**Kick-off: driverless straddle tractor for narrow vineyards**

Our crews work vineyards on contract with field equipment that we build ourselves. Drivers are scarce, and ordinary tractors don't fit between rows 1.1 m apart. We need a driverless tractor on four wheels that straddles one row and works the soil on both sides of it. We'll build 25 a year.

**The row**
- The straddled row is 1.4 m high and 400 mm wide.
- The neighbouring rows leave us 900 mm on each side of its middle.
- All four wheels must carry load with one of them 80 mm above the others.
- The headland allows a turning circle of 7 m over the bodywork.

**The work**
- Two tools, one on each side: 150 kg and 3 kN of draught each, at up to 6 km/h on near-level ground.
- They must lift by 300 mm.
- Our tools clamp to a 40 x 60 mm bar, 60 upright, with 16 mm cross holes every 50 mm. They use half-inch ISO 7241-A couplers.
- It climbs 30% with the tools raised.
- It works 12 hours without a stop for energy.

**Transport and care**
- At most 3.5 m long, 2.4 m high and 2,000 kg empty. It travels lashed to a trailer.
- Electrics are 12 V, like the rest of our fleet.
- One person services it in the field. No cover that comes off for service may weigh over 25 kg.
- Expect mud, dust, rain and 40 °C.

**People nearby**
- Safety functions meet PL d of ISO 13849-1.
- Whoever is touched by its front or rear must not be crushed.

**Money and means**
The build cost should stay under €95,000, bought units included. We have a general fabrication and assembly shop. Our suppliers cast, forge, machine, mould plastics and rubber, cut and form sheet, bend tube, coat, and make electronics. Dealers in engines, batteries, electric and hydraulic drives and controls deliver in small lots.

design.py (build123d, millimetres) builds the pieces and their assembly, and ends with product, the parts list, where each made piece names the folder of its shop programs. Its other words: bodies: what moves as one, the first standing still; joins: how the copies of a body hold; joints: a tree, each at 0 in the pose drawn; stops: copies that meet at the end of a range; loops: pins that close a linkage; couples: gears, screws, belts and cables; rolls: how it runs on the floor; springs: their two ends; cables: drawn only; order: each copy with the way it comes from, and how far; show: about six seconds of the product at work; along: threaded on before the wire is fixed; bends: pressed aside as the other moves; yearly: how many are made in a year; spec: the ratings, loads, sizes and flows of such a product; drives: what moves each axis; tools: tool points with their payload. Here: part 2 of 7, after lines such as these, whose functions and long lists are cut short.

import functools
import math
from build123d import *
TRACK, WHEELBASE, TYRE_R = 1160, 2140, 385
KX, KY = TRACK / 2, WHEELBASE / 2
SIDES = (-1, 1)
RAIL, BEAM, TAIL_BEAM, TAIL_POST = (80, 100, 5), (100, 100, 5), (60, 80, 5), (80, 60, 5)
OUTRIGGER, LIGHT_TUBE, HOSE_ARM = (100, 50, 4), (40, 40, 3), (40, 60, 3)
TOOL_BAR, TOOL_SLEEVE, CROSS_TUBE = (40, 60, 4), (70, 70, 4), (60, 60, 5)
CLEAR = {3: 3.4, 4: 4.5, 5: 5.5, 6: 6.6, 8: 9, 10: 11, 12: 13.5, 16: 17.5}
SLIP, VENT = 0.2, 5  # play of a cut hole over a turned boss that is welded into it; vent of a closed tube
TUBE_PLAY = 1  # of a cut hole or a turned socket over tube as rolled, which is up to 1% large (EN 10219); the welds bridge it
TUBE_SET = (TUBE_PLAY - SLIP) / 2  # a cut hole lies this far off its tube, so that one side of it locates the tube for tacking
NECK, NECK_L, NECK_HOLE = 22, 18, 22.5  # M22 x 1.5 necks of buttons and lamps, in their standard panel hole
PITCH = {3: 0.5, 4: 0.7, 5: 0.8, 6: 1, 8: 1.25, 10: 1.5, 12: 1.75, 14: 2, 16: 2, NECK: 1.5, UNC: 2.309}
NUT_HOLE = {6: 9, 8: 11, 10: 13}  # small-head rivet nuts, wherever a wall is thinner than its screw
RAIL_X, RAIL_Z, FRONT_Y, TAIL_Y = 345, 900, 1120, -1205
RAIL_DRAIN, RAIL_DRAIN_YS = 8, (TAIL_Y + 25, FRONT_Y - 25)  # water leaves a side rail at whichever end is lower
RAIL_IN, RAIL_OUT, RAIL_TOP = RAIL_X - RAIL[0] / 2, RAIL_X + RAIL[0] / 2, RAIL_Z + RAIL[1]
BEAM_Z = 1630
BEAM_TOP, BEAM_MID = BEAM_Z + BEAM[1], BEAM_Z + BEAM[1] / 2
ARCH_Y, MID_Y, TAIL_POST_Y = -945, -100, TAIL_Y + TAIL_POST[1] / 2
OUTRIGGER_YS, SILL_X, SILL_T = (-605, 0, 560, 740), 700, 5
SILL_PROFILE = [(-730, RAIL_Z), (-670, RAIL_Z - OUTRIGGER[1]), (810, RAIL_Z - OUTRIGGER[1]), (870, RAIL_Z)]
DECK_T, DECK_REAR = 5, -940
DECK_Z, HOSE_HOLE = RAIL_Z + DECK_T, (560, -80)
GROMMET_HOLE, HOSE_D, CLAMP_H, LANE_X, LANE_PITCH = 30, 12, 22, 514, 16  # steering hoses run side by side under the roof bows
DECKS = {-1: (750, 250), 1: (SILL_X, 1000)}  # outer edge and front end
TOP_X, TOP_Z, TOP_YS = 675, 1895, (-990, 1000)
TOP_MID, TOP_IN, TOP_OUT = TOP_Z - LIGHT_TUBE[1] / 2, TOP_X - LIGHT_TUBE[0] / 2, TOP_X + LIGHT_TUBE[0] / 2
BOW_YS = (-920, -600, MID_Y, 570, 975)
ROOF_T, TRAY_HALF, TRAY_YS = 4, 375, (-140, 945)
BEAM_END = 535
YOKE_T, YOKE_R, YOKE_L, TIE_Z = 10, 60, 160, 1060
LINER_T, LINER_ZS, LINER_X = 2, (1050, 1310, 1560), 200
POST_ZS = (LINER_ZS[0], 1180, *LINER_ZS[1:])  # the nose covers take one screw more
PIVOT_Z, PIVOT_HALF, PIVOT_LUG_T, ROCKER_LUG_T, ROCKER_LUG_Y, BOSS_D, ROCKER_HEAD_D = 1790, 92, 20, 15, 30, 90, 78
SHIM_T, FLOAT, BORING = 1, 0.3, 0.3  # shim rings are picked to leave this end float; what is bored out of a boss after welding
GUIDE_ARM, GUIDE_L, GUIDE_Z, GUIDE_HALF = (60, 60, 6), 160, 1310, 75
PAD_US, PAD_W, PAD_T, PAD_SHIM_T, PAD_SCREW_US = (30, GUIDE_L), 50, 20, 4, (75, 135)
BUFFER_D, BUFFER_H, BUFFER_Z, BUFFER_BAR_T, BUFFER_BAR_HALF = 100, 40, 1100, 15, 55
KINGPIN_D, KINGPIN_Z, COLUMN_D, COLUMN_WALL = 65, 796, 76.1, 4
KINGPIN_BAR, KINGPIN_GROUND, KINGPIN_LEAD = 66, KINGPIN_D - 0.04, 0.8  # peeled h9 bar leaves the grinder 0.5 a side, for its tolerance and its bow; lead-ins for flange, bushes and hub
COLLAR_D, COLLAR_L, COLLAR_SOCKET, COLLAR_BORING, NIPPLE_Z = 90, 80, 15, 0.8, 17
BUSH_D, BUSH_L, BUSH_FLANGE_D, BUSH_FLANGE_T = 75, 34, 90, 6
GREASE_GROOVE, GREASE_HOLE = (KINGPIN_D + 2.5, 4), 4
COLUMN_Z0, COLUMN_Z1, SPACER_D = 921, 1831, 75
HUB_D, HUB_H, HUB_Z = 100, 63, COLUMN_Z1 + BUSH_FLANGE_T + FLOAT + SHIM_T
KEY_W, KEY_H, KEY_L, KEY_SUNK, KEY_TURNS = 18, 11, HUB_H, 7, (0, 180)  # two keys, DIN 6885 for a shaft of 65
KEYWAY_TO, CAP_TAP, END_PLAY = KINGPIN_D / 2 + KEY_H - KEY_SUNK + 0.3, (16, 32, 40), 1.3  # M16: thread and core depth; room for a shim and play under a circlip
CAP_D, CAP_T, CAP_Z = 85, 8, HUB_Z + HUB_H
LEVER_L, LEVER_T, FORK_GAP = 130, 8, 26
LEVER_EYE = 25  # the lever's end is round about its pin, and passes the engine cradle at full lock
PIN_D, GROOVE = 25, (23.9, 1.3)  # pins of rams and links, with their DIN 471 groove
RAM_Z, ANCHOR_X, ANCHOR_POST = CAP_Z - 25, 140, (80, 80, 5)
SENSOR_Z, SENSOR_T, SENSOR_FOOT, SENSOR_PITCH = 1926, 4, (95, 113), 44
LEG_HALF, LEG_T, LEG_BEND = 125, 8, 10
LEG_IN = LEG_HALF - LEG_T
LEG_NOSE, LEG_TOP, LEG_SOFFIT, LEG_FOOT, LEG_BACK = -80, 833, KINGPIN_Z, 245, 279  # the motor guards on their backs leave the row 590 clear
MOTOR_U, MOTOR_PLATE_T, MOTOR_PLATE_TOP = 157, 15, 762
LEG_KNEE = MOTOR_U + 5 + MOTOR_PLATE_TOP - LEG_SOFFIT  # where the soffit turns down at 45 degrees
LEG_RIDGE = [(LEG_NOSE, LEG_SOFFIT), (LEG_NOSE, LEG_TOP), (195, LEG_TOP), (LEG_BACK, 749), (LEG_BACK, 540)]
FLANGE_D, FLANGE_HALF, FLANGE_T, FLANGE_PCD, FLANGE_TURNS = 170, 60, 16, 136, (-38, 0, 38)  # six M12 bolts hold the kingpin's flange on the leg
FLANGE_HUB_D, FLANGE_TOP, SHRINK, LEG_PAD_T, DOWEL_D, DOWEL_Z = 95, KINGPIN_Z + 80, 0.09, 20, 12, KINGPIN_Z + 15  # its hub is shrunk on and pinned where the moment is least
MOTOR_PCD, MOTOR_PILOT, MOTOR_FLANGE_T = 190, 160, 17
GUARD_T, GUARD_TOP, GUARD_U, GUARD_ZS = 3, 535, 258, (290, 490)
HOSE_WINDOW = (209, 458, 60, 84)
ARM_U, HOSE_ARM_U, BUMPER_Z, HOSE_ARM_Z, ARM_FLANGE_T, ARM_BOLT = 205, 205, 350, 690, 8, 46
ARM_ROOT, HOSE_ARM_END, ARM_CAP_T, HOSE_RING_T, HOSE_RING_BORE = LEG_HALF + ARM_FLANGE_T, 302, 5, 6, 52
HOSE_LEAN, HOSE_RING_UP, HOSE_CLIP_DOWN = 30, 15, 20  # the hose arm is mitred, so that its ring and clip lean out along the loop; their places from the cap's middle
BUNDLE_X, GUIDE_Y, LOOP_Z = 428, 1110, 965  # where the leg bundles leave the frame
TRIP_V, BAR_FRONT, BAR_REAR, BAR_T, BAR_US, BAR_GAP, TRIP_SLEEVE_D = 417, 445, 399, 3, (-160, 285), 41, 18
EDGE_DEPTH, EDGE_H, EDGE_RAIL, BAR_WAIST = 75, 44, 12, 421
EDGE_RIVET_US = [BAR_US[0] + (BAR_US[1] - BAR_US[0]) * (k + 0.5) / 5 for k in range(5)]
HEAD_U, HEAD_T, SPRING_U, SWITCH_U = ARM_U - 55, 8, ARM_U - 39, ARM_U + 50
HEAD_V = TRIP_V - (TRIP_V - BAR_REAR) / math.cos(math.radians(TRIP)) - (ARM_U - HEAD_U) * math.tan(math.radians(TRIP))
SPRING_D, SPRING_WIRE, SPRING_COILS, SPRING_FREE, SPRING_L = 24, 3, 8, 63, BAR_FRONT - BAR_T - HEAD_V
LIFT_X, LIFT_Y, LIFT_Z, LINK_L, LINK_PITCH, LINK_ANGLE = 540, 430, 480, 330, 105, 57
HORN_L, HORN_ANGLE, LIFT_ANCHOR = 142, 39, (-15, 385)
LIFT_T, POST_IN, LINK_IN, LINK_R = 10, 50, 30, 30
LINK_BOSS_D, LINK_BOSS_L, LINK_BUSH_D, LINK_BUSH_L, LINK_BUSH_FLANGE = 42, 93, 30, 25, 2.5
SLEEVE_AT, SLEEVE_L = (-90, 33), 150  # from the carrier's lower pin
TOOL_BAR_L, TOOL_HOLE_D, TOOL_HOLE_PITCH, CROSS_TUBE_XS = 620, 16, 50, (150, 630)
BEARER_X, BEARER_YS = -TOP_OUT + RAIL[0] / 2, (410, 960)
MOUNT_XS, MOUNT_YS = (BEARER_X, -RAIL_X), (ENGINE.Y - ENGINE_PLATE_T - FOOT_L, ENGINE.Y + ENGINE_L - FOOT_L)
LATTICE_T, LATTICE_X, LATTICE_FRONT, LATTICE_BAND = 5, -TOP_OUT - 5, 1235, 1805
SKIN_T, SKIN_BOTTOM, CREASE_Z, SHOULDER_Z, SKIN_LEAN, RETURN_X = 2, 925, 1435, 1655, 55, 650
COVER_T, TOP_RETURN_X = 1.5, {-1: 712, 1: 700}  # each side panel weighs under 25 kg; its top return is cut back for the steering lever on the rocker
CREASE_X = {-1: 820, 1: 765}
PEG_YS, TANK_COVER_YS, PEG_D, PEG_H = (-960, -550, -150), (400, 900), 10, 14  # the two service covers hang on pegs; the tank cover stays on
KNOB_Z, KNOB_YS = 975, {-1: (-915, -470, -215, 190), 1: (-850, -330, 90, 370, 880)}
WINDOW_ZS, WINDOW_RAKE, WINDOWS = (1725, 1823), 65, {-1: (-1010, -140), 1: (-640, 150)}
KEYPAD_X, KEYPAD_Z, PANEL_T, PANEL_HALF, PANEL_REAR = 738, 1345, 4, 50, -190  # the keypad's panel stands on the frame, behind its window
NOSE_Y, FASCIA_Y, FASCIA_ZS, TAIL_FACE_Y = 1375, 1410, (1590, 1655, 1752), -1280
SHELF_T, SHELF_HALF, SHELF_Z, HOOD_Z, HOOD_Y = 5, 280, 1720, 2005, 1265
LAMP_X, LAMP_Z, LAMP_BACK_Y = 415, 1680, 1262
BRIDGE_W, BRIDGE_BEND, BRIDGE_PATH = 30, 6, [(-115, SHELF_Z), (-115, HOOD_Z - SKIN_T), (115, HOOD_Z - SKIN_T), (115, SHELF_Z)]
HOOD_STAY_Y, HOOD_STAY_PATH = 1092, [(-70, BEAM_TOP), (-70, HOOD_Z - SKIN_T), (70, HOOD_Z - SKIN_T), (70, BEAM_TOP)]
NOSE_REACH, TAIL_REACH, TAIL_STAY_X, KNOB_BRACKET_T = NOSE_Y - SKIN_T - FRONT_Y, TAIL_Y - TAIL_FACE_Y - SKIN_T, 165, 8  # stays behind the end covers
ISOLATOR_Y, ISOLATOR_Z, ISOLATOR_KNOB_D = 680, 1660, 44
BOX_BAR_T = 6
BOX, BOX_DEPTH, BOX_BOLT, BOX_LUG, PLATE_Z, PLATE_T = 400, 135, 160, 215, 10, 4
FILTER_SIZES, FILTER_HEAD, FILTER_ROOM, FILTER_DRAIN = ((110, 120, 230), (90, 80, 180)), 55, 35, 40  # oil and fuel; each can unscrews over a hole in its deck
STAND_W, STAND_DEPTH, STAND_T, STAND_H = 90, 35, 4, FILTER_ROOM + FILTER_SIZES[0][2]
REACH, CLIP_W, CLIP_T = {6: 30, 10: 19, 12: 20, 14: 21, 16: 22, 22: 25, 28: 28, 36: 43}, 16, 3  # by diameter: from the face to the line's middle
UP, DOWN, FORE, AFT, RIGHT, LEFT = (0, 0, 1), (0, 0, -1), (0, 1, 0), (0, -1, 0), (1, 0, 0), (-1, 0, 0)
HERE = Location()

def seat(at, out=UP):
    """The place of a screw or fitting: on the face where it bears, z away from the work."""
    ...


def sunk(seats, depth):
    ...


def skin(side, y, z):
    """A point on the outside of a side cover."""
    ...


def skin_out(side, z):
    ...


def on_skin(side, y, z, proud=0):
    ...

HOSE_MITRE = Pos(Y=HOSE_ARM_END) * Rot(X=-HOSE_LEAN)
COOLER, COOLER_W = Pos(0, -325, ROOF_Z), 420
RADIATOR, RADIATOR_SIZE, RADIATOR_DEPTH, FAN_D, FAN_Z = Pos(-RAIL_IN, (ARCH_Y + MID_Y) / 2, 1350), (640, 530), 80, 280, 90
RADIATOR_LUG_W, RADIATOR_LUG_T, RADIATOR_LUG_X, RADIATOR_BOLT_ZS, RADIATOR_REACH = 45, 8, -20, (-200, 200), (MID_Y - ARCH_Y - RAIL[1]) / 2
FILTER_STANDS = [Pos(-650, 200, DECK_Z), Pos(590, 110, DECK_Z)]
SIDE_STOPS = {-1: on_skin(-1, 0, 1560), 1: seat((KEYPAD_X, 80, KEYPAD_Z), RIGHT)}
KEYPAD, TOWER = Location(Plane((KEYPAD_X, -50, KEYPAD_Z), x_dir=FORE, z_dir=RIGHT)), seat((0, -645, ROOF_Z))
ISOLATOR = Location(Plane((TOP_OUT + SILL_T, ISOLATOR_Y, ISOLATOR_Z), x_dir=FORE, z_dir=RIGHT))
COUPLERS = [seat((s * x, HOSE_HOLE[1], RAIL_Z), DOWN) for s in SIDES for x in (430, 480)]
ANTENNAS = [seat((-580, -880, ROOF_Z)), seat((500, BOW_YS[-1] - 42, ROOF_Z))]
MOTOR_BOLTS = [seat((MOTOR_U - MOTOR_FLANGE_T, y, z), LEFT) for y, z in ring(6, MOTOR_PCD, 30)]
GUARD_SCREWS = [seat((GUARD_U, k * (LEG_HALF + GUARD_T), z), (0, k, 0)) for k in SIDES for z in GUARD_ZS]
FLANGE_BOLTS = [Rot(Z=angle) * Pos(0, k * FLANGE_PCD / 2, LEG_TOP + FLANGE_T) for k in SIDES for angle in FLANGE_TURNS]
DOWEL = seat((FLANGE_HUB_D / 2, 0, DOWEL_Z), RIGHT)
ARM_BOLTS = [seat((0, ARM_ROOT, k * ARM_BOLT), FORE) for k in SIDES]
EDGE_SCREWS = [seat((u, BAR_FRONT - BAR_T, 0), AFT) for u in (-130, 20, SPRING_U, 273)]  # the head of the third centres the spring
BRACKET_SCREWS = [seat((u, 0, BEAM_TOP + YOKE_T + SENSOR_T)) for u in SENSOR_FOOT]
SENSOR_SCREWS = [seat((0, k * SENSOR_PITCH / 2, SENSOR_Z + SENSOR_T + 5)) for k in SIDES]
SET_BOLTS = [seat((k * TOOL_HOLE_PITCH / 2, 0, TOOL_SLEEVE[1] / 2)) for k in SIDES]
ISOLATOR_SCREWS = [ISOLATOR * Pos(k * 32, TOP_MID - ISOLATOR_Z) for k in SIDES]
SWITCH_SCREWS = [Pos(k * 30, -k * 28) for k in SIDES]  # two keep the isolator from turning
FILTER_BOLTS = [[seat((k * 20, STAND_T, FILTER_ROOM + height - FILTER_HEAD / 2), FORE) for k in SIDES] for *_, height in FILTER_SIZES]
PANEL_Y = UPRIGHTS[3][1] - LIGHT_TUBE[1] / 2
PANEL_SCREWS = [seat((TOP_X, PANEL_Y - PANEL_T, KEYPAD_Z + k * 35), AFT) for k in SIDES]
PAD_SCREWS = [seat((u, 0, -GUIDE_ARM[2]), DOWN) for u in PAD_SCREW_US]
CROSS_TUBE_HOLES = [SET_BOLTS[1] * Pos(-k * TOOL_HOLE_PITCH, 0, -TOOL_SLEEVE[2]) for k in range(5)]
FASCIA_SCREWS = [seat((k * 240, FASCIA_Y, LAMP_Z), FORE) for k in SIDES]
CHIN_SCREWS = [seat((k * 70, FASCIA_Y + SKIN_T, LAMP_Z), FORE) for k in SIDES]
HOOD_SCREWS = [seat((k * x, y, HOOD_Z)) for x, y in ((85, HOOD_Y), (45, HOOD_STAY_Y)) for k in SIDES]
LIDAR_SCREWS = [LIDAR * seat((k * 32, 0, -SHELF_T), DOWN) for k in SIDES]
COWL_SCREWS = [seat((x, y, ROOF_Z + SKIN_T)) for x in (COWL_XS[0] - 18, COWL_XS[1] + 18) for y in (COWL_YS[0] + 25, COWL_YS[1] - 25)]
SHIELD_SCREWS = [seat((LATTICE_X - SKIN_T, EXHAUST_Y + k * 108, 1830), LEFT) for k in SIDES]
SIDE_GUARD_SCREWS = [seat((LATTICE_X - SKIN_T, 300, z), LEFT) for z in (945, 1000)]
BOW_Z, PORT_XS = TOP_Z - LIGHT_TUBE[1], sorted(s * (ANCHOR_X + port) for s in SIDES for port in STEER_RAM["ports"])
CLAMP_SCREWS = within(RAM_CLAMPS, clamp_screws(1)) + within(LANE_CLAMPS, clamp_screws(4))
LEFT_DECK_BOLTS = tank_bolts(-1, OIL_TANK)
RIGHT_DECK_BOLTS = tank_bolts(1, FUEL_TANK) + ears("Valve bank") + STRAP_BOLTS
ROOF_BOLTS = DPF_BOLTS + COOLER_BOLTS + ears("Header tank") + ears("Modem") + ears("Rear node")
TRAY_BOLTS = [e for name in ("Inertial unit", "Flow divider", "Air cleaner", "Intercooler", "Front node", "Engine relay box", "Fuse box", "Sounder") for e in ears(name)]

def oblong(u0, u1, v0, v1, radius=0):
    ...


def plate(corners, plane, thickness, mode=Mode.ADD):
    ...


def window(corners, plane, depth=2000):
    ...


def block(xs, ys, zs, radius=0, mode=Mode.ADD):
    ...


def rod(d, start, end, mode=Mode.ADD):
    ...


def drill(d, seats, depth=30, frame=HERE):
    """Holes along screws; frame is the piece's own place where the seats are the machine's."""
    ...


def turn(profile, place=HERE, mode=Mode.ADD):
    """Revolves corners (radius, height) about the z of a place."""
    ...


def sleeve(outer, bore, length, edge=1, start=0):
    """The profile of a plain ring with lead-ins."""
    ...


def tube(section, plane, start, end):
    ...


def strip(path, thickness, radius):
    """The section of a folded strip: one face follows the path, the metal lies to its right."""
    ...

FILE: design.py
def fold(facets, outside, thickness=SKIN_T, radius=SKIN_T, gap=0.5, relief=4):
    """A sheet folded into facets, given by the corners of their outer faces. Each is bent from the first facet
    before it that shares an edge; other shared edges are seams, and corners where they meet are relieved."""
    key = lambda p: (round(p.X, 2), round(p.Y, 2), round(p.Z, 2))
    sides = lambda f: list(zip(f, f[1:] + f[:1]))
    normal = lambda f: sum((a.cross(b) for a, b in sides(f)), Vector()).normalized()
    faces, edges, bends = [], {}, []
    for k, face in enumerate([Vector(p) for p in f] for f in facets):
        if k:
            parent, a, b = min(((edges[e], *e) for p, q in sides(face) for e in ((key(p), key(q)), (key(q), key(p))) if e in edges))
            face = face[::-1] if (a, b) in [(key(p), key(q)) for p, q in sides(face)] else face
            bends.append((parent, k, a, b))
        elif normal(face).dot(Vector(outside)) < 0:
            face = face[::-1]
        faces.append(face)
        edges.update({(key(p), key(q)): k for p, q in sides(face)})
    normals = [normal(f) for f in faces]
    bent = {e for _, _, a, b in bends for e in ((a, b), (b, a))}
    shared = [a for a, b in edges if (b, a) in edges]
    angle = lambda k, p, q: normals[k].get_signed_angle(normals[edges[key(q), key(p)]], q - p)

    def setback(k, p, q):
        if (key(q), key(p)) not in edges:
            return 0
        slope = math.tan(math.radians(angle(k, p, q)) / 2)
        return abs(slope) * (radius + thickness * (slope > 0)) if (key(p), key(q)) in bent else gap + thickness * max(slope, 0)

    runs = {}
    for k, face in enumerate(faces):
        lines = [(p + normals[k].cross((q - p).normalized()) * setback(k, p, q), (q - p).normalized()) for p, q in sides(face)]
        corners = [p + u * ((q - p).cross(v).dot(normals[k]) / u.cross(v).dot(normals[k])) for (p, u), (q, v) in zip(lines[-1:] + lines, lines)]
        runs.update({(key(p), key(q)): list(run) for (p, q), run in zip(sides(face), sides(corners))})
    solids = []
    for parent, child, a, b in bends:
        (p, q), (r, s) = runs[a, b], runs[b, a]
        way = (q - p).normalized()
        start = max(p.dot(way), s.dot(way)) + relief * (shared.count(a) > 1)
        end = min(q.dot(way), r.dot(way)) - relief * (shared.count(b) > 1)
        runs[a, b], runs[b, a] = [p + way * (t - p.dot(way)) for t in (start, end)], [r + way * (t - r.dot(way)) for t in (end, start)]
        turned, (p, q), inward = normals[parent].get_signed_angle(normals[child], way), runs[a, b], normals[parent] * -thickness
        centre = p + normals[parent] * (-radius - thickness if turned > 0 else radius)
        solids.append(Solid.revolve(Face(Wire.make_polygon([p, q, q + inward, p + inward])), abs(turned), Axis(centre, way * math.copysign(1, turned))))
    for face, out in zip(faces, normals):
        names, points = [(key(p), key(q)) for p, q in sides(face)], []
        for before, name, after in zip(names[-1:] + names, names, names[1:] + names[:1]):
            p, q = runs[name]
            step = (q - p).normalized() * relief
            if name not in bent and before in bent:
                p = p + step if shared.count(name[0]) > 1 else runs[before][1]
            if name not in bent and after in bent:
                q = q - step if shared.count(name[1]) > 1 else runs[after][0]
            points += [p, q]
        solids.append(Solid.extrude(Face(Wire.make_polygon([p for p, q in sides(points) if (p - q).length > 1e-6])), out * -thickness))
    add(solids)


def flipped(facet):
    return [(-x, y, z) for x, y, z in facet]


def own(frame, seats):
    return [frame.inverse() * s for s in seats]


LENGTHWAYS = Plane(origin=(0, 0, 0), x_dir=LEFT, z_dir=FORE)  # sections of what runs along y


# ---------------------------------------------------------------- chassis and rocker, MAG-welded

def make_side_rail():
    with BuildPart() as p:
        tube(RAIL, LENGTHWAYS, TAIL_Y, FRONT_Y)
        drill(NUT_HOLE[10], [seat((0, y, RAIL[1] / 2)) for y in MOUNT_YS], 10)
        drill(RAIL_DRAIN, [seat((0, y, -RAIL[1] / 2), DOWN) for y in RAIL_DRAIN_YS], 10)
    return p.part


def make_rail_cap():
    with BuildPart() as p:
        plate(oblong(-37, 37, -47, 47, 8), LENGTHWAYS, SILL_T)
    return p.part


def make_post():
    with BuildPart() as p:
        tube(RAIL, Plane.XY, 0, BEAM_Z - RAIL_TOP)
        drill(5, [seat((RAIL[0] / 2, 0, z - RAIL_TOP), RIGHT) for z in POST_ZS], 10)
    return p.part


def make_tail_post():
    with BuildPart() as p:
        tube(TAIL_POST, Plane.XY, 0, BEAM_TOP - TAIL_BEAM[1] - RAIL_TOP)
        drill(5, [seat((TAIL_POST[0] / 2, 0, z - RAIL_TOP), RIGHT) for z in LINER_ZS], 10)
    return p.part


def cross_beam(half):
    with BuildPart() as p:
        tube(BEAM, Plane.YZ, -half, half)
        drill(5, [seat((k * LINER_X, 0, -BEAM[1] / 2), DOWN) for k in SIDES], 10)
    return p.part


def make_axle_beam():
    return cross_beam(BEAM_END)


def make_rear_arch():
    return cross_beam(RAIL_OUT)


def make_middle_beam():
    return cross_beam(RAIL_IN)


def make_tail_beam():
    with BuildPart() as p:
        tube(TAIL_BEAM, Plane.YZ, -RAIL_OUT, RAIL_OUT)
    return p.part


def vented(section, plane, start, end):
    """A plain tube with a hole near its first end, which vents and drains it."""
    with BuildPart() as p:
        tube(section, plane, start, end)
        drill(VENT, [Location(plane) * seat((0, -section[1] / 2, start + 12), AFT)], 10)
    return p.part


def make_roof_rail():
    return vented(RAIL, LENGTHWAYS, ARCH_Y + BEAM[0] / 2, KY - BEAM[0] / 2)


def make_outrigger():
    with BuildPart() as p:
        tube(OUTRIGGER, Plane.YZ, RAIL_IN, SILL_X)
    return p.part


def make_sill():
    with BuildPart() as p:
        plate(SILL_PROFILE, Plane.YZ, SILL_T)
        for y in OUTRIGGER_YS:
            window(oblong(y - 42, y + 42, RAIL_Z - 41, RAIL_Z - 9, 4), Plane.YZ)
    return p.part


def deck(side, screws):
    edge, front = DECKS[side]
    with BuildPart() as p:
        plate(oblong(side * RAIL_OUT, side * edge, DECK_REAR, front, 5), Plane.XY.offset(RAIL_Z), DECK_T)
        drill(NUT_HOLE[8], screws)
        drill(NECK_HOLE, [c for c in COUPLERS if c.position.X * side > 0])
        drill(GROMMET_HOLE, [Pos(side * HOSE_HOLE[0], HOSE_HOLE[1], DECK_Z)])
        drill(FILTER_DRAIN, [stand * Pos(Y=-depth / 2) for stand, (_, depth, _) in zip(FILTER_STANDS, FILTER_SIZES) if stand.position.X * side > 0])
        for ys in ((-510, -270),) if side < 0 else ((260, 480),):
            window(oblong(side * 450, side * 620, *ys, 20), Plane.XY)
    return p.part


def make_left_deck():
    return deck(-1, LEFT_DECK_BOLTS)


def make_right_deck():
    return deck(1, RIGHT_DECK_BOLTS)


def make_deck_rib():
    return vented(LIGHT_TUBE, Plane.YZ, RAIL_OUT, TOP_IN)


def make_roof_prop():
    return vented(LIGHT_TUBE, Plane.XY, BEAM_TOP, BOW_Z)


def make_upright():
    """Its two holes vent it; in one upright they take the keypad's panel."""
    with BuildPart() as p:
        tube(LIGHT_TUBE, Plane.XY, DECK_Z, BOW_Z)
        drill(NUT_HOLE[6], [seat((0, -LIGHT_TUBE[1] / 2, screw.position.Z), AFT) for screw in PANEL_SCREWS], 10)
    return p.part


def make_radiator_lug():
    with BuildPart() as p:
        plate(oblong(-RADIATOR_LUG_W / 2, RADIATOR_LUG_W / 2, -RADIATOR_SIZE[1] / 2, RADIATOR_SIZE[1] / 2), Plane.YZ.offset(-RADIATOR_LUG_T), RADIATOR_LUG_T)
        drill(6, [seat((0, 0, z), RIGHT) for z in RADIATOR_BOLT_ZS])
    return p.part


def make_top_rail():
    with BuildPart() as p:
        tube(LIGHT_TUBE, LENGTHWAYS, *TOP_YS)
        drill(NUT_HOLE[6], [seat((0, y, LIGHT_TUBE[1] / 2)) for y in PEG_YS + TANK_COVER_YS], 10)
        drill(NUT_HOLE[6], [seat((LIGHT_TUBE[0] / 2, screw.position.Y, 0), RIGHT) for screw in ISOLATOR_SCREWS], 10)
    return p.part


def make_roof_bow():
    with BuildPart() as p:
        tube(LIGHT_TUBE, Plane.YZ, -TOP_IN, TOP_IN)
        drill(NUT_HOLE[6], [seat((x, 0, -LIGHT_TUBE[1] / 2), DOWN) for x in sorted({round(screw.position.X) for screw in CLAMP_SCREWS})], 10)
    return p.part


def make_roof_plate():
    """Closed under the particulate filter, whose heat it keeps from the hoses."""
    x, y, half = *tuple(COOLER.position)[:2], COOLER_W / 2 - 25
    with BuildPart() as p:
        plate([(5 - TOP_IN, BOW_YS[0] - 8, 10), (330, BOW_YS[0] - 8, 10), (330, MID_Y + 8, 10), (-370, MID_Y + 8, 30), (-370, BOW_YS[3] + 8, 10), (5 - TOP_IN, BOW_YS[3] + 8, 10)], Plane.XY.offset(TOP_Z), ROOF_T)
        for opening in (oblong(x - half, x + half, y - half, y + half, 40), oblong(-500, -330, -860, -660, 30), oblong(-570, -470, -500, -300, 20)):
            window(opening, Plane.XY)
        drill(NUT_HOLE[8], ROOF_BOLTS)
        drill(NUT_HOLE[6], COWL_SCREWS)
        drill(NECK_HOLE, [TOWER])
        drill(16.5, ANTENNAS[:1])
    return p.part


def make_antenna_plate():
    with BuildPart() as p:
        plate(oblong(-35, 35, -30, 52, 10), Plane.XY.offset(-ROOF_T), ROOF_T)
        drill(16.5, [HERE])
    return p.part


def make_equipment_tray():
    with BuildPart() as p:
        plate(oblong(-TRAY_HALF, TRAY_HALF, *TRAY_YS, 10), Plane.XY.offset(BEAM_TOP), ROOF_T)
        for opening in (oblong(-280, -100, -20, 300, 20), oblong(100, 280, 70, 300, 20), oblong(-280, -20, 680, 860, 20)):
            window(opening, Plane.XY)
        drill(NUT_HOLE[8], TRAY_BOLTS)
    return p.part


def make_yoke():
    """Ties a column to the end of a beam."""
    with BuildPart() as p:
        plate([(-YOKE_R, -YOKE_R, 50), (YOKE_L, -YOKE_R, 5), (YOKE_L, YOKE_R, 5), (-YOKE_R, YOKE_R, 50)], Plane.XY, YOKE_T)
        drill(COLUMN_D + TUBE_PLAY, [Pos(TUBE_SET, 0, YOKE_T)])
        drill(6, [Pos(u, 0, YOKE_T) for u in SENSOR_FOOT])
    return p.part


def make_column_tie():
    with BuildPart() as p:
        tube(BEAM, Plane.YZ, KX - BEAM_END, KX - RAIL_OUT)
    return p.part


def make_rocker_leg():
    return vented(BEAM, Plane.XY, TIE_Z, BEAM_Z - YOKE_T)


def make_tie_down_eye():
    with BuildPart() as p:
        plate([(0, -38), (90, -40, 36), (90, 40, 36), (0, 38)], Plane.YZ.offset(-YOKE_T / 2), YOKE_T)
        drill(48, [seat((YOKE_T / 2, 50, 0), RIGHT)])
    return p.part


def make_column_tube():
    with BuildPart() as p:
        turn(oblong(COLUMN_D / 2 - COLUMN_WALL, COLUMN_D / 2, COLUMN_Z0 + COLLAR_L - COLLAR_SOCKET, COLUMN_Z1 - COLLAR_L + COLLAR_SOCKET))
    return p.part


def collar_section():
    """As turned: a socket for the tube, and stock in the bush's seat."""
    r, bore, socket, floor = COLLAR_D / 2, (BUSH_D - COLLAR_BORING) / 2, (COLUMN_D + TUBE_PLAY) / 2, COLLAR_L - COLLAR_SOCKET
    return [(bore + 1.5, 0), (r - 1, 0), (r, 1), (r, COLLAR_L - 1), (r - 1, COLLAR_L), (socket + 0.5, COLLAR_L), (socket, COLLAR_L - 0.5), (socket, floor), (bore, floor), (bore, 1.5)]


def make_column_collar():
    """Both seats of a column are bored in line once it is welded in."""
    with BuildPart() as p:
        turn(collar_section())
        rod(BUSH_D, (0, 0, 0), (0, 0, BUSH_L + 2), Mode.SUBTRACT)
        drill(8, [seat((COLLAR_D / 2, 0, NIPPLE_Z), RIGHT)], COLLAR_D / 4)
    return p.part


def lug(thickness, bore, radius, foot):
    with BuildPart() as p:
        plate([(-foot, BEAM_TOP - PIVOT_Z), (foot, BEAM_TOP - PIVOT_Z), (radius - 8, radius, radius - 12), (8 - radius, radius, radius - 12)], LENGTHWAYS.offset(-thickness / 2), thickness)
        drill(bore, [seat((0, thickness / 2, 0), FORE)])
    return p.part


def make_pivot_lug():
    return lug(PIVOT_LUG_T, KINGPIN_D, 60, 90)


def make_rocker_lug():
    return lug(ROCKER_LUG_T, BOSS_D + SLIP, 67, 85)


ROCKER_BOSS_HALF = PIVOT_HALF - BUSH_FLANGE_T - SHIM_T - FLOAT


def boss(outer, bush, half, edge):
    """Bored through after welding. A nipple fills the room between its two bushes with grease."""
    o, i, turned = outer / 2, bush / 2, (bush - BORING) / 2
    with BuildPart() as p:
        turn(both_ways([(i, edge - BORING / 2 - half), (turned + edge, -half), (o - edge, -half), (o, edge - half)]))
        drill(8, [seat((o, 0, 0), RIGHT)], o / 2)
    return p.part


def make_rocker_boss():
    return boss(BOSS_D, BUSH_D, ROCKER_BOSS_HALF, 1)


def make_guide_arm():
    """A key reaches the pad's screws through the far wall."""
    with BuildPart() as p:
        tube(GUIDE_ARM, Plane((0, 0, -GUIDE_ARM[1] / 2), x_dir=FORE, z_dir=RIGHT), 0, GUIDE_L)
        drill(CLEAR[6], PAD_SCREWS, 10)
        drill(14, sunk(PAD_SCREWS, GUIDE_ARM[2] - GUIDE_ARM[1]), 10)
    return p.part


def guide_layer(start, thickness, hole):
    with BuildPart() as p:
        block(PAD_US, (-PAD_W / 2, PAD_W / 2), (start, start + thickness))
        drill(hole, PAD_SCREWS, 40)
    return p.part


def make_pad_shim():
    """Cut from the thickness that leaves its pad 1 from the leg."""
    return guide_layer(0, PAD_SHIM_T, CLEAR[6])


def make_guide_pad():
    return guide_layer(PAD_SHIM_T, PAD_T, 6)


def make_rocker_pin():
    r, length = KINGPIN_D / 2 - 0.02, 2 * (PIVOT_HALF + PIVOT_LUG_T)
    with BuildPart() as p:
        turn([(0, -length), (r - 1, -length), (r, 1 - length), (r, 0), (ROCKER_HEAD_D / 2, 0), (ROCKER_HEAD_D / 2, 7), (ROCKER_HEAD_D / 2 - 1, 8), (0, 8)])
        blind(seat((0, 0, -length), DOWN), *CAP_TAP)
    return p.part


def blind(place, d, thread, depth):
    """A tapped blind hole with its core and the drill's point."""
    core = (d - PITCH[d]) / 2
    turn([(0, 0), (d / 2, 0), (d / 2, -thread), (core, -thread), (core, -depth), (0, -depth - core * math.tan(math.radians(31)))], place, Mode.SUBTRACT)


def make_buffer_bar():
    """Fills the gap between rear arch and tail post."""
    with BuildPart() as p:
        plate(oblong(TAIL_POST_Y + TAIL_POST[1] / 2 + KY, ARCH_Y - RAIL[1] / 2 + KY, -BUFFER_BAR_HALF, BUFFER_BAR_HALF), Plane.YZ.offset(-BUFFER_BAR_T / 2), BUFFER_BAR_T)
        drill(16, [seat((BUFFER_BAR_T / 2, 0, 0), RIGHT)])
    return p.part


def make_anchor_post():
    return vented(ANCHOR_POST, Plane.XY, BEAM_TOP, RAM_Z + 30)


def make_anchor_lug():
    half, edge = (ANCHOR_POST[0] + TUBE_PLAY) / 2, ANCHOR_POST[0] / 2 + 14
    with BuildPart() as p:
        plate([(-edge, -edge, 15), (edge, -edge, 15), (edge, edge), (26, LEVER_L + 28, 22), (-26, LEVER_L + 28, 22), (-edge, edge)], Plane.XY.offset(-LEVER_T / 2), LEVER_T)
        window(oblong(-half, half, TUBE_SET - half, TUBE_SET + half, 2 * ANCHOR_POST[2]), Plane.XY)
        drill(PIN_D, [Pos(0, LEVER_L, LEVER_T / 2)])
    return p.part


def make_engine_bearer():
    with BuildPart() as p:
        tube(RAIL, LENGTHWAYS, *BEARER_YS)
        drill(NUT_HOLE[10], [seat((0, y, RAIL[1] / 2)) for y in MOUNT_YS], 10)
    return p.part


def make_engine_cradle():
    """The lattice that stands round the open engine bay."""
    front, knee, sole, band = LATTICE_FRONT, 1275, 1020, LATTICE_FRONT - 95
    side = [(255, RAIL_Z), (1010, RAIL_Z), (front - 20, knee), (front + 5, knee), (front + 5, 1840), (front - 20, 1840), (front - 20, TOP_Z), (-120, TOP_Z), (-120, LATTICE_BAND),
            (band - 50, LATTICE_BAND), (band, LATTICE_BAND - 50), (band, knee + 15), (985, sole), (255, sole)]
    strut = lambda a, b: [(1000 + (z - sole) * 0.56 + k, z, 5) for k, z in ((8, a), (52, a), (52, b), (8, b))]
    with BuildPart() as p:
        plate(strip([(LATTICE_X, -120), (LATTICE_X, front), (LATTICE_X + 75, front)], LATTICE_T, 6), Plane.XY.offset(RAIL_Z), TOP_Z - RAIL_Z)
        plate(side, Plane.YZ.offset(LATTICE_X), 100, Mode.INTERSECT)
        for zs in ((1300, 1360), (1385, 1450), (1480, 1730), (1760, 1820)):
            window(oblong(band + 16, band + 58, *zs, 5), Plane.YZ)
        for ys in ((-90, 310), (385, 525), (595, 640), (675, 1050), (1080, 1125)):
            window(oblong(*ys, LATTICE_BAND + 16, TOP_Z - 45, 5), Plane.YZ)
        for ys in ((345, 440), (470, 760), (790, 850), (880, 975)):
            window(oblong(*ys, 945, sole - 25, 5), Plane.YZ)
        for zs in ((1010, 1060), (1085, 1180), (1205, 1260)):
            window(strut(*zs), Plane.YZ)
        drill(5, SHIELD_SCREWS + SIDE_GUARD_SCREWS)
    return p.part


def make_head_shelf():
    inside = FASCIA_Y - SKIN_T
    with BuildPart() as p:
        plate(strip([(FRONT_Y, SHELF_Z), (inside, SHELF_Z), (inside, FASCIA_ZS[1] + 5)], SHELF_T, 6), Plane.YZ.offset(-SHELF_HALF), 2 * SHELF_HALF)
        for k in SIDES:
            window(oblong(k * 155, k * 245, FRONT_Y + 40, inside - 60, 15), Plane.XY)
        drill(5, FASCIA_SCREWS + CHIN_SCREWS, 12)
        drill(CLEAR[6], LIDAR_SCREWS)
    return p.part


def make_lamp_back():
    # Stands on the head shelf and closes a headlamp's pod from behind
    with BuildPart() as p:
        plate([(130, SHELF_Z), (130, SHELF_Z + 30), (SHELF_HALF, 1812), (520, 1812), (628, 1735), (628, FASCIA_ZS[0] + 3), (380, FASCIA_ZS[0] + 3), (SHELF_HALF, SHELF_Z - 30), (SHELF_HALF, SHELF_Z)], Plane.XZ.offset(-SHELF_T / 2), SHELF_T)
        drill(GROMMET_HOLE, [seat((LAMP_X, SHELF_T / 2, LAMP_Z), FORE)])
    return p.part


def bridge(path, y, screws):
    with BuildPart() as p:
        plate(strip(path, SHELF_T, BRIDGE_BEND), LENGTHWAYS.offset(y - BRIDGE_W / 2), BRIDGE_W)
        drill(5, screws, 12)
    return p.part


def make_hood_bridge():
    return bridge(BRIDGE_PATH, HOOD_Y, HOOD_SCREWS[:2])


def make_hood_stay():
    return bridge(HOOD_STAY_PATH, HOOD_STAY_Y, HOOD_SCREWS[2:])


def cover_stay(reach, x):
    """Reaches from a post to the back of an end cover, where a hand strikes the stop button."""
    with BuildPart() as p:
        plate(strip([(0, -20), (reach - SHELF_T, -20), (reach - SHELF_T, 14)], SHELF_T, 6), Plane.YZ.offset(-25), x + 50)
        if x:
            window([(25, 0), (x + 25, 0), (x + 25, reach - 35)], Plane.XY)
        drill(5, [seat((x, reach, 0), FORE)], 10)
    return p.part


def make_nose_stay():
    return cover_stay(NOSE_REACH, 0)


def make_tail_stay():
    return cover_stay(TAIL_REACH, TAIL_STAY_X)


def make_isolator_bracket():
    """Screwed to the top rail, so that the cover comes off without the battery cables, and the fuel tank comes out."""
    with BuildPart() as p:
        plate(oblong(-50, 50, -45, TOP_MID + 14 - ISOLATOR_Z, 8), Plane.XY.offset(-SILL_T), SILL_T)
        drill(ISOLATOR_KNOB_D + 2, [HERE])
        drill(CLEAR[6], SWITCH_SCREWS + own(ISOLATOR, ISOLATOR_SCREWS), 10)
    return p.part


def make_filter_stand():
    """A channel, welded upright on a deck. The oil filter's head hangs on its upper holes, the fuel filter's on the lower."""
    half = STAND_W / 2
    with BuildPart() as p:
        plate(strip([(half, STAND_DEPTH), (half, 0), (-half, 0), (-half, STAND_DEPTH)], STAND_T, STAND_T), Plane.XY, STAND_H)
        drill(CLEAR[8], FILTER_BOLTS[0] + FILTER_BOLTS[1], 6)
    return p.part


def make_keypad_panel():
    """Carries keypad and stop button, so that the right cover comes off without a lead."""
    with BuildPart() as p:
        plate(strip([(TOP_IN, PANEL_Y), (KEYPAD_X, PANEL_Y), (KEYPAD_X, PANEL_REAR)], PANEL_T, PANEL_T), Plane.XY.offset(KEYPAD_Z - PANEL_HALF), 2 * PANEL_HALF)
        drill(NECK_HOLE, [KEYPAD, SIDE_STOPS[1]], 6)
        drill(CLEAR[6], PANEL_SCREWS, 6)
    return p.part


def make_cover_bracket():
    """Stands on a deck; its leaning leg takes a side cover's knob."""
    place = Pos(-CREASE_X[1]) * on_skin(1, 0, KNOB_Z)
    foot, tip = (skin(1, 0, z).X - CREASE_X[1] - COVER_T / skin_out(1, z).X for z in (DECK_Z, KNOB_Z + 22))
    with BuildPart() as p:
        plate(strip([(tip, KNOB_Z + 22), (foot, DECK_Z), (foot - 55, DECK_Z)], KNOB_BRACKET_T, 1.5 * KNOB_BRACKET_T), Plane.XZ.offset(-20), 40)
        drill(8, [place], 12)
    return p.part


def make_box_bar():
    with BuildPart() as p:
        plate(oblong(-BOX_LUG - 15, BOX_LUG + 15, -20, 20, 5), Plane.XY.offset(-BOX_BAR_T), BOX_BAR_T)
        drill(6, [Pos(k * BOX_LUG, 0) for k in SIDES])
    return p.part


# ---------------------------------------------------------------- legs and steering

def make_leg_cheek():
    u, z, width, height = HOSE_WINDOW
    ridge = [LEG_RIDGE[0], *[(*c, LEG_BEND + LEG_T) for c in LEG_RIDGE[1:-1]]]
    with BuildPart() as p:
        plate([*ridge, (LEG_BACK, LEG_FOOT), (MOTOR_U, LEG_FOOT), (MOTOR_U, MOTOR_PLATE_TOP + 5), (LEG_KNEE, LEG_SOFFIT, LEG_BEND)], Plane.XZ.offset(-LEG_T / 2), LEG_T)
        window(oblong(u - width / 2, u + width / 2, z - height / 2, z + height / 2, 25), Plane.XZ)
        drill(8, [seat((x, LEG_T / 2, at + k * ARM_BOLT), FORE) for x, at in ((ARM_U, BUMPER_Z), (HOSE_ARM_U, HOSE_ARM_Z)) for k in SIDES])
        drill(6, [seat((GUARD_U, LEG_T / 2, at), FORE) for at in GUARD_ZS])
    return p.part


def make_leg_back():
    with BuildPart() as p:
        plate(strip(LEG_RIDGE, LEG_T, LEG_BEND), Plane.XZ.offset(-LEG_IN), 2 * LEG_IN)
        drill(FLANGE_HUB_D + 2, [Pos(Z=LEG_TOP)])
        drill(CLEAR[12], FLANGE_BOLTS)
    return p.part

def make_leg_pad():
    """Lies under the leg's top from cheek to cheek; it centres the kingpin's flange and takes its bolts."""
    with BuildPart() as p:
        block((-FLANGE_HALF, FLANGE_HALF), (-LEG_IN, LEG_IN), (LEG_TOP - LEG_T - LEG_PAD_T, LEG_TOP - LEG_T))
        drill(FLANGE_HUB_D + 0.3, [Pos(Z=LEG_TOP)], 50)
        drill(12, FLANGE_BOLTS, 50)
    return p.part


def make_leg_soffit():
    with BuildPart() as p:
        plate(strip([(MOTOR_U + 5, MOTOR_PLATE_TOP), (LEG_KNEE, LEG_SOFFIT), (LEG_NOSE + LEG_T, LEG_SOFFIT)], LEG_T, LEG_BEND), Plane.XZ.offset(-LEG_IN), 2 * LEG_IN)
        drill(FLANGE_HUB_D + 2, [Pos(Z=LEG_SOFFIT + LEG_T)])
    return p.part


def make_motor_plate():
    with BuildPart() as p:
        plate(oblong(-LEG_IN, LEG_IN, LEG_FOOT - TYRE_R, MOTOR_PLATE_TOP - TYRE_R), Plane.YZ.offset(MOTOR_U), MOTOR_PLATE_T)
        drill(MOTOR_PILOT + 1, [seat((MOTOR_U, 0, 0), LEFT)])
        drill(12, MOTOR_BOLTS, 40)
        window(oblong(-65, 65, 160, 300, 30), Plane.YZ)
    return p.part


def make_motor_guard():
    back, half, foot, lap = LEG_BACK + GUARD_T, LEG_HALF + GUARD_T, LEG_FOOT - GUARD_T - 4, GUARD_U - 14
    face = [(back + 3, k * half, z) for k, z in ((-1, foot), (1, foot), (1, GUARD_TOP), (-1, GUARD_TOP))]
    wings = [[(back + 3, k * half, foot), (lap, k * half, foot), (lap, k * half, GUARD_TOP), (back + 3, k * half, GUARD_TOP)] for k in SIDES]
    skid = [face[0], face[1], (lap, half, foot), (lap, -half, foot)]
    with BuildPart() as p:
        fold([face, *wings, skid], RIGHT, GUARD_T, GUARD_T)
        drill(CLEAR[6], GUARD_SCREWS, 10)
    return p.part


def make_kingpin():
    r, half, end = KINGPIN_GROUND / 2, KEY_W / 2, CAP_Z - KEY_L - KEY_W / 2
    with BuildPart() as p:
        turn([(0, KINGPIN_Z), (r - KINGPIN_LEAD, KINGPIN_Z), (r, KINGPIN_Z + KINGPIN_LEAD), (r, CAP_Z - KINGPIN_LEAD), (r - KINGPIN_LEAD, CAP_Z), (0, CAP_Z)])
        drill(DOWEL_D, [DOWEL], FLANGE_HUB_D)
        for angle in KEY_TURNS:
            plate([(-half, CAP_Z + 1), (-half, end, half - 0.1), (half, end, half - 0.1), (half, CAP_Z + 1)], LENGTHWAYS.rotated((0, 0, angle)).offset(KINGPIN_D / 2 - KEY_SUNK), KEY_H, Mode.SUBTRACT)
        blind(Pos(Z=CAP_Z), *CAP_TAP)
    return p.part


def flange_section():
    bore, hub, r, top = (KINGPIN_GROUND - SHRINK) / 2, FLANGE_HUB_D / 2, FLANGE_D / 2, LEG_TOP + FLANGE_T
    return [(bore + 1, KINGPIN_Z), (hub - 1, KINGPIN_Z), (hub, KINGPIN_Z + 1), (hub, LEG_TOP - 0.8), (hub + 0.8, LEG_TOP), (r - 1, LEG_TOP), (r, LEG_TOP + 1), (r, top - 1), (r - 1, top),
            (hub + 4, top), (hub, top + 4), (hub - 9, top + 9), (hub - 9, FLANGE_TOP), (bore + 1, FLANGE_TOP), (bore, FLANGE_TOP - 1), (bore, KINGPIN_Z + 1)]


def make_kingpin_flange():
    """One piece with its hub, so that no weld carries the wheel's moment. It is shrunk on flush with the pin's end; the dowel's hole is then drilled and reamed through both."""
    with BuildPart() as p:
        turn(flange_section())
        for k in SIDES:
            window(oblong(k * FLANGE_HALF, k * FLANGE_D, -FLANGE_D, FLANGE_D), Plane.XY)
        drill(CLEAR[12], FLANGE_BOLTS)
        drill(DOWEL_D, [DOWEL], FLANGE_HUB_D + 1)
    return p.part


def make_thrust_spacer():
    with BuildPart() as p:
        turn(sleeve(SPACER_D, KINGPIN_D + 0.2, COLUMN_Z0 - BUSH_FLANGE_T - FLANGE_TOP, 0.5))
    return p.part


def flanged_bush(bore, outer, length, flange, lip, edge):
    """The corners of its section; the flange's inner face lies on z = 0."""
    i, o = bore / 2, outer / 2
    return [(i, edge - lip), (i + edge, -lip), (flange / 2, -lip), (flange / 2, 0), (o, 0), (o, length - edge), (o - edge, length), (i + edge, length), (i, length - edge)]


def make_column_bush():
    """0.09 tight in its seat. Pressed in, it still leaves the pin 0.25, in which that can tilt as it bends."""
    bore, (groove, width) = KINGPIN_D + 0.3, GREASE_GROOVE
    with BuildPart() as p:
        turn(flanged_bush(bore, BUSH_D + 0.09, BUSH_L, BUSH_FLANGE_D, BUSH_FLANGE_T, 0.8))
        rod(groove, (0, 0, NIPPLE_Z - width / 2), (0, 0, NIPPLE_Z + width / 2), Mode.SUBTRACT)
        drill(GREASE_HOLE, [seat((BUSH_D / 2, 0, NIPPLE_Z), RIGHT)], 10)
    return p.part


def make_lever_hub():
    with BuildPart() as p:
        turn(sleeve(HUB_D, KINGPIN_D, HUB_H))
        block((-KEY_W / 2, KEY_W / 2), (-KEYWAY_TO, KEYWAY_TO), (0, HUB_H), mode=Mode.SUBTRACT)
    return p.part


def make_lever_arm():
    with BuildPart() as p:
        plate([(-38, 20), (38, 20), (23, LEVER_L + LEVER_EYE, LEVER_EYE), (-23, LEVER_L + LEVER_EYE, LEVER_EYE)], Plane.XY.offset(-LEVER_T / 2), LEVER_T)
        drill(HUB_D, [Pos(Z=LEVER_T / 2)])
        drill(PIN_D, [Pos(0, LEVER_L, LEVER_T / 2)])
    return p.part


def make_end_cap():
    with BuildPart() as p:
        turn(sleeve(CAP_D, CLEAR[16], CAP_T, 0.5))
    return p.part


def headed_pin(grip):
    r, head, (root, width) = PIN_D / 2 - 0.03, PIN_D / 2 + 4, GROOVE
    neck, end = -grip - END_PLAY, -grip - 7
    with BuildPart() as p:
        turn([(0, end), (r - 1, end), (r, end + 1), (r, neck - width), (root / 2, neck - width), (root / 2, neck), (r, neck), (r, 0), (head, 0), (head, 4), (head - 1, 5), (0, 5)])
    return p.part


RAM_GRIP, POST_GRIP, HORN_GRIP = FORK_GAP + 2 * LEVER_T, 2 * (POST_IN + LIFT_T), 2 * (LINK_IN + LIFT_T)


def make_ram_pin():
    return headed_pin(RAM_GRIP)


def make_sensor_bracket():
    foot, top = BEAM_TOP + YOKE_T + SENSOR_T, SENSOR_Z + SENSOR_T
    with BuildPart() as p:
        plate(strip([(-24, top), (74, top), (74, foot), (SENSOR_FOOT[1] + 12, foot)], SENSOR_T, SENSOR_T), Plane.XZ.offset(-30), 60)
        for k in SIDES:
            window([(25, k * 31), (45, k * 18), (140, k * 18), (140, k * 31)], Plane.XY)
        drill(CLEAR[6], BRACKET_SCREWS)
        drill(4, SENSOR_SCREWS)
        drill(24, [Pos(Z=top)])
    return p.part


def make_arm_flange():
    with BuildPart() as p:
        plate(oblong(-27, 27, -ARM_BOLT - 16, ARM_BOLT + 16, 8), LENGTHWAYS.offset(LEG_HALF), ARM_FLANGE_T)
        drill(CLEAR[8], ARM_BOLTS)
    return p.part


def make_hose_arm():
    with BuildPart() as p:
        tube(HOSE_ARM, LENGTHWAYS, ARM_ROOT, HOSE_ARM_END + HOSE_ARM[1])
        split(bisect_by=Plane(HOSE_MITRE * LENGTHWAYS.location), keep=Keep.BOTTOM)
    return p.part


def make_hose_arm_cap():
    """Closes the arm's mitre, and carries the ring and the clip that grips the bundle."""
    u, v = HOSE_ARM[0] / 2 - 2, HOSE_ARM[1] / 2 / math.cos(math.radians(HOSE_LEAN)) - 2
    with BuildPart() as p:
        plate(oblong(-u, u, -v, v, 4), LENGTHWAYS, ARM_CAP_T)
    return p.part


def hose_eye(stem):
    with BuildPart() as p:
        plate([(-14, -stem), (14, -stem), (14, -39), (36, -25, 20), (36, 36, 30), (-36, 36, 30), (-36, -25, 20), (-14, -39)], Plane.XY, HOSE_RING_T)
        drill(HOSE_RING_BORE, [Pos(Z=HOSE_RING_T)])
    return p.part


def make_hose_ring():
    return hose_eye(REACH[36])


def make_bundle_guide():
    return hose_eye(BUNDLE_X - RAIL_OUT)


# ---------------------------------------------------------------- bumpers

ARM_MITRE = 12
ARM_TIP = BAR_FRONT - BAR_T - LIGHT_TUBE[0] / 2 * math.tan(math.radians(ARM_MITRE))


def make_bumper_arm():
    """The long corner of its mitre is the bar's rest."""
    with BuildPart() as p:
        tube(LIGHT_TUBE, LENGTHWAYS, ARM_ROOT, BAR_FRONT)
        split(bisect_by=Plane((0, ARM_TIP, 0), z_dir=(-math.tan(math.radians(ARM_MITRE)), 1, 0)), keep=Keep.BOTTOM)
        drill(TRIP_SLEEVE_D, [Pos(0, TRIP_V, LIGHT_TUBE[1] / 2)], 50)
    return p.part


def make_bumper_head():
    half = (LIGHT_TUBE[0] + TUBE_PLAY) / 2
    with BuildPart() as p:
        plate(oblong(HEAD_U, SWITCH_U + 20, -30, 30, 4), Plane.XZ.offset(-HEAD_V), HEAD_T)
        window(oblong(ARM_U - half, ARM_U + half, -half - TUBE_SET, half - TUBE_SET, 2 * LIGHT_TUBE[2]), Plane.XZ)
        drill(8, [seat((SPRING_U, HEAD_V, 0), FORE)])
        drill(12.5, [seat((SWITCH_U, HEAD_V, 0), FORE)])
    return p.part


def make_bumper_bar():
    """Its flanges are cut back where it swings toward the tyre."""
    half = BAR_GAP / 2 + BAR_T
    with BuildPart() as p:
        plate(strip([(BAR_REAR, half), (BAR_FRONT, half), (BAR_FRONT, -half), (BAR_REAR, -half)], BAR_T, BAR_T), Plane.YZ.offset(BAR_US[0]), BAR_US[1] - BAR_US[0])
        window([(BAR_US[0], BAR_REAR), (HEAD_U, BAR_REAR), (HEAD_U - 60, BAR_WAIST), (BAR_US[0], BAR_WAIST)], Plane.XY)
        drill(12.5, [Pos(ARM_U, TRIP_V, half)], 2 * half + 1)
        drill(CLEAR[8], EDGE_SCREWS, 10)
    return p.part


def make_safety_edge():
    """A hollow rubber profile, riveted into an aluminium rail with sliding nuts."""
    lip, nose, half = BAR_FRONT + EDGE_RAIL, BAR_FRONT + EDGE_DEPTH, EDGE_H / 2
    with BuildPart() as p:
        plate([(BAR_FRONT, -half), (lip, -half), (lip, 2 - half), (nose, 2 - half, 16), (nose, half - 2, 16), (lip, half - 2), (lip, half), (BAR_FRONT, half)], Plane.YZ.offset(BAR_US[0]), BAR_US[1] - BAR_US[0])
        for u in EDGE_RIVET_US:
            turn([(0, 0), (4.75, 0), (4, 1.5), (0, 2.5)], Pos(u, BAR_FRONT + EDGE_RAIL / 2, half))
        drill(8, EDGE_SCREWS, BAR_T + EDGE_RAIL)
    return p.part


def make_bumper_sleeve():
    with BuildPart() as p:
        turn(sleeve(TRIP_SLEEVE_D - 0.1, 12.5, BAR_GAP, 0.4, -BAR_GAP / 2))
    return p.part


def make_bumper_spring():
    with BuildPart() as p:
        turn(oblong(SPRING_D / 2 - SPRING_WIRE, SPRING_D / 2, 0, SPRING_L))
    return p.part


# ---------------------------------------------------------------- tool lifts

def lift_plate(corners):
    plate(corners, Plane.YZ.offset(-LIFT_T / 2), LIFT_T)


def across(points):
    return [seat((LIFT_T / 2, y, z), RIGHT) for y, z in points]


def make_post_cheek():
    top, under, rear = RAIL_Z - LIFT_Z, RAIL_Z - OUTRIGGER[1] - LIFT_Z, OUTRIGGER_YS[2] - OUTRIGGER[0] / 2 - LIFT_Y
    with BuildPart() as p:
        lift_plate([(-48, -55, 20), (45, -55, 20), (45, 250, 90), (rear + OUTRIGGER[0], under - 20), (rear + OUTRIGGER[0], under), (rear, under), (rear, top), (-48, top, 10)])
        drill(PIN_D, across([(0, 0), (0, LINK_PITCH), LIFT_ANCHOR]))
    return p.part


def link(horn):
    """With the ram's horn, it deepens toward its pivot."""
    with BuildPart() as p:
        lift_plate([(-LINK_L, 22), (-LINK_L, -22), *([(-40, -40, 60), (8, -28)] if horn else [(0, -22)]), (0, 22)])
        for y in (0, -LINK_L):
            rod(2 * LINK_R, (-LIFT_T / 2, y, 0), (LIFT_T / 2, y, 0))
        if horn:
            cos, sin = math.cos(math.radians(HORN_ANGLE)), math.sin(math.radians(HORN_ANGLE))
            lift_plate([(a * cos - b * sin, a * sin + b * cos, *r) for a, b, *r in ((0, -28), (HORN_L + 25, -23, 20), (HORN_L + 25, 23, 20), (0, 28))])
            drill(PIN_D, across([(HORN_L * cos, HORN_L * sin)]))
        drill(LINK_BOSS_D + SLIP, across([(0, 0), (-LINK_L, 0)]))
    return p.part


def make_lower_link():
    return link(True)


def make_upper_link():
    return link(False)


def make_link_boss():
    return boss(LINK_BOSS_D, LINK_BUSH_D, LINK_BOSS_L / 2, 0.5)


def make_link_bush():
    """0.06 tight in its bored seat."""
    return revolved(flanged_bush(PIN_D + 0.12, LINK_BUSH_D + 0.06, LINK_BUSH_L, 38, LINK_BUSH_FLANGE, 0.4))


def make_carrier_cheek():
    (y, z), half = SLEEVE_AT, (TOOL_SLEEVE[0] + TUBE_PLAY) / 2
    with BuildPart() as p:
        lift_plate([(32, -32, 25), (32, LINK_PITCH + 30, 25), (-45, LINK_PITCH + 30, 25), (y - half - 14, z + half + 14, 15), (y - half - 14, z - half - 14, 15)])
        window(oblong(y + TUBE_SET - half, y + TUBE_SET + half, z - half, z + half, 2 * TOOL_SLEEVE[2]), Plane.YZ)
        drill(PIN_D, across([(0, 0), (0, LINK_PITCH)]))
    return p.part


def make_tool_sleeve():
    with BuildPart() as p:
        tube(TOOL_SLEEVE, Plane.YZ, -SLEEVE_L / 2, SLEEVE_L / 2)
        drill(CLEAR[8], SET_BOLTS, 10)
    return p.part


def make_tool_bar():
    root = -TOOL_SLEEVE[0] / 2
    with BuildPart() as p:
        tube(TOOL_BAR, LENGTHWAYS, root - TOOL_BAR_L, root)
        drill(TOOL_HOLE_D, [seat((TOOL_BAR[0] / 2, root - TOOL_BAR_L + 30 + k * TOOL_HOLE_PITCH, 0), RIGHT) for k in range(11)], 50)
    return p.part


def make_cross_tube():
    """Two bolts draw it up against the sleeve; a row of rivet nuts sets its reach."""
    with BuildPart() as p:
        tube(CROSS_TUBE, Plane(Pos(Z=(TOOL_SLEEVE[1] - CROSS_TUBE[1]) / 2 - TOOL_SLEEVE[2]) * Location(Plane.YZ)), *(x - LIFT_X for x in CROSS_TUBE_XS))
        drill(NUT_HOLE[8], CROSS_TUBE_HOLES, 10)
    return p.part


def make_post_pin():
    return headed_pin(POST_GRIP)


def make_horn_pin():
    return headed_pin(HORN_GRIP)


# ---------------------------------------------------------------- covers: laser-cut and folded, seams welded and dressed

def raked(side, rear, front):
    """The corners of a window in the upper facet; its ends rake like the chevron."""
    low, high = WINDOW_ZS
    return [skin(side, y, z) for y, z in ((rear + WINDOW_RAKE, low), (front + WINDOW_RAKE, low), (front, high), (rear, high))]


def pierce(side, corners, depth=10):
    out = skin_out(side, corners[0].Z)
    extrude(Face(Wire.make_polygon(corners)), depth, dir=out, both=True, mode=Mode.SUBTRACT)
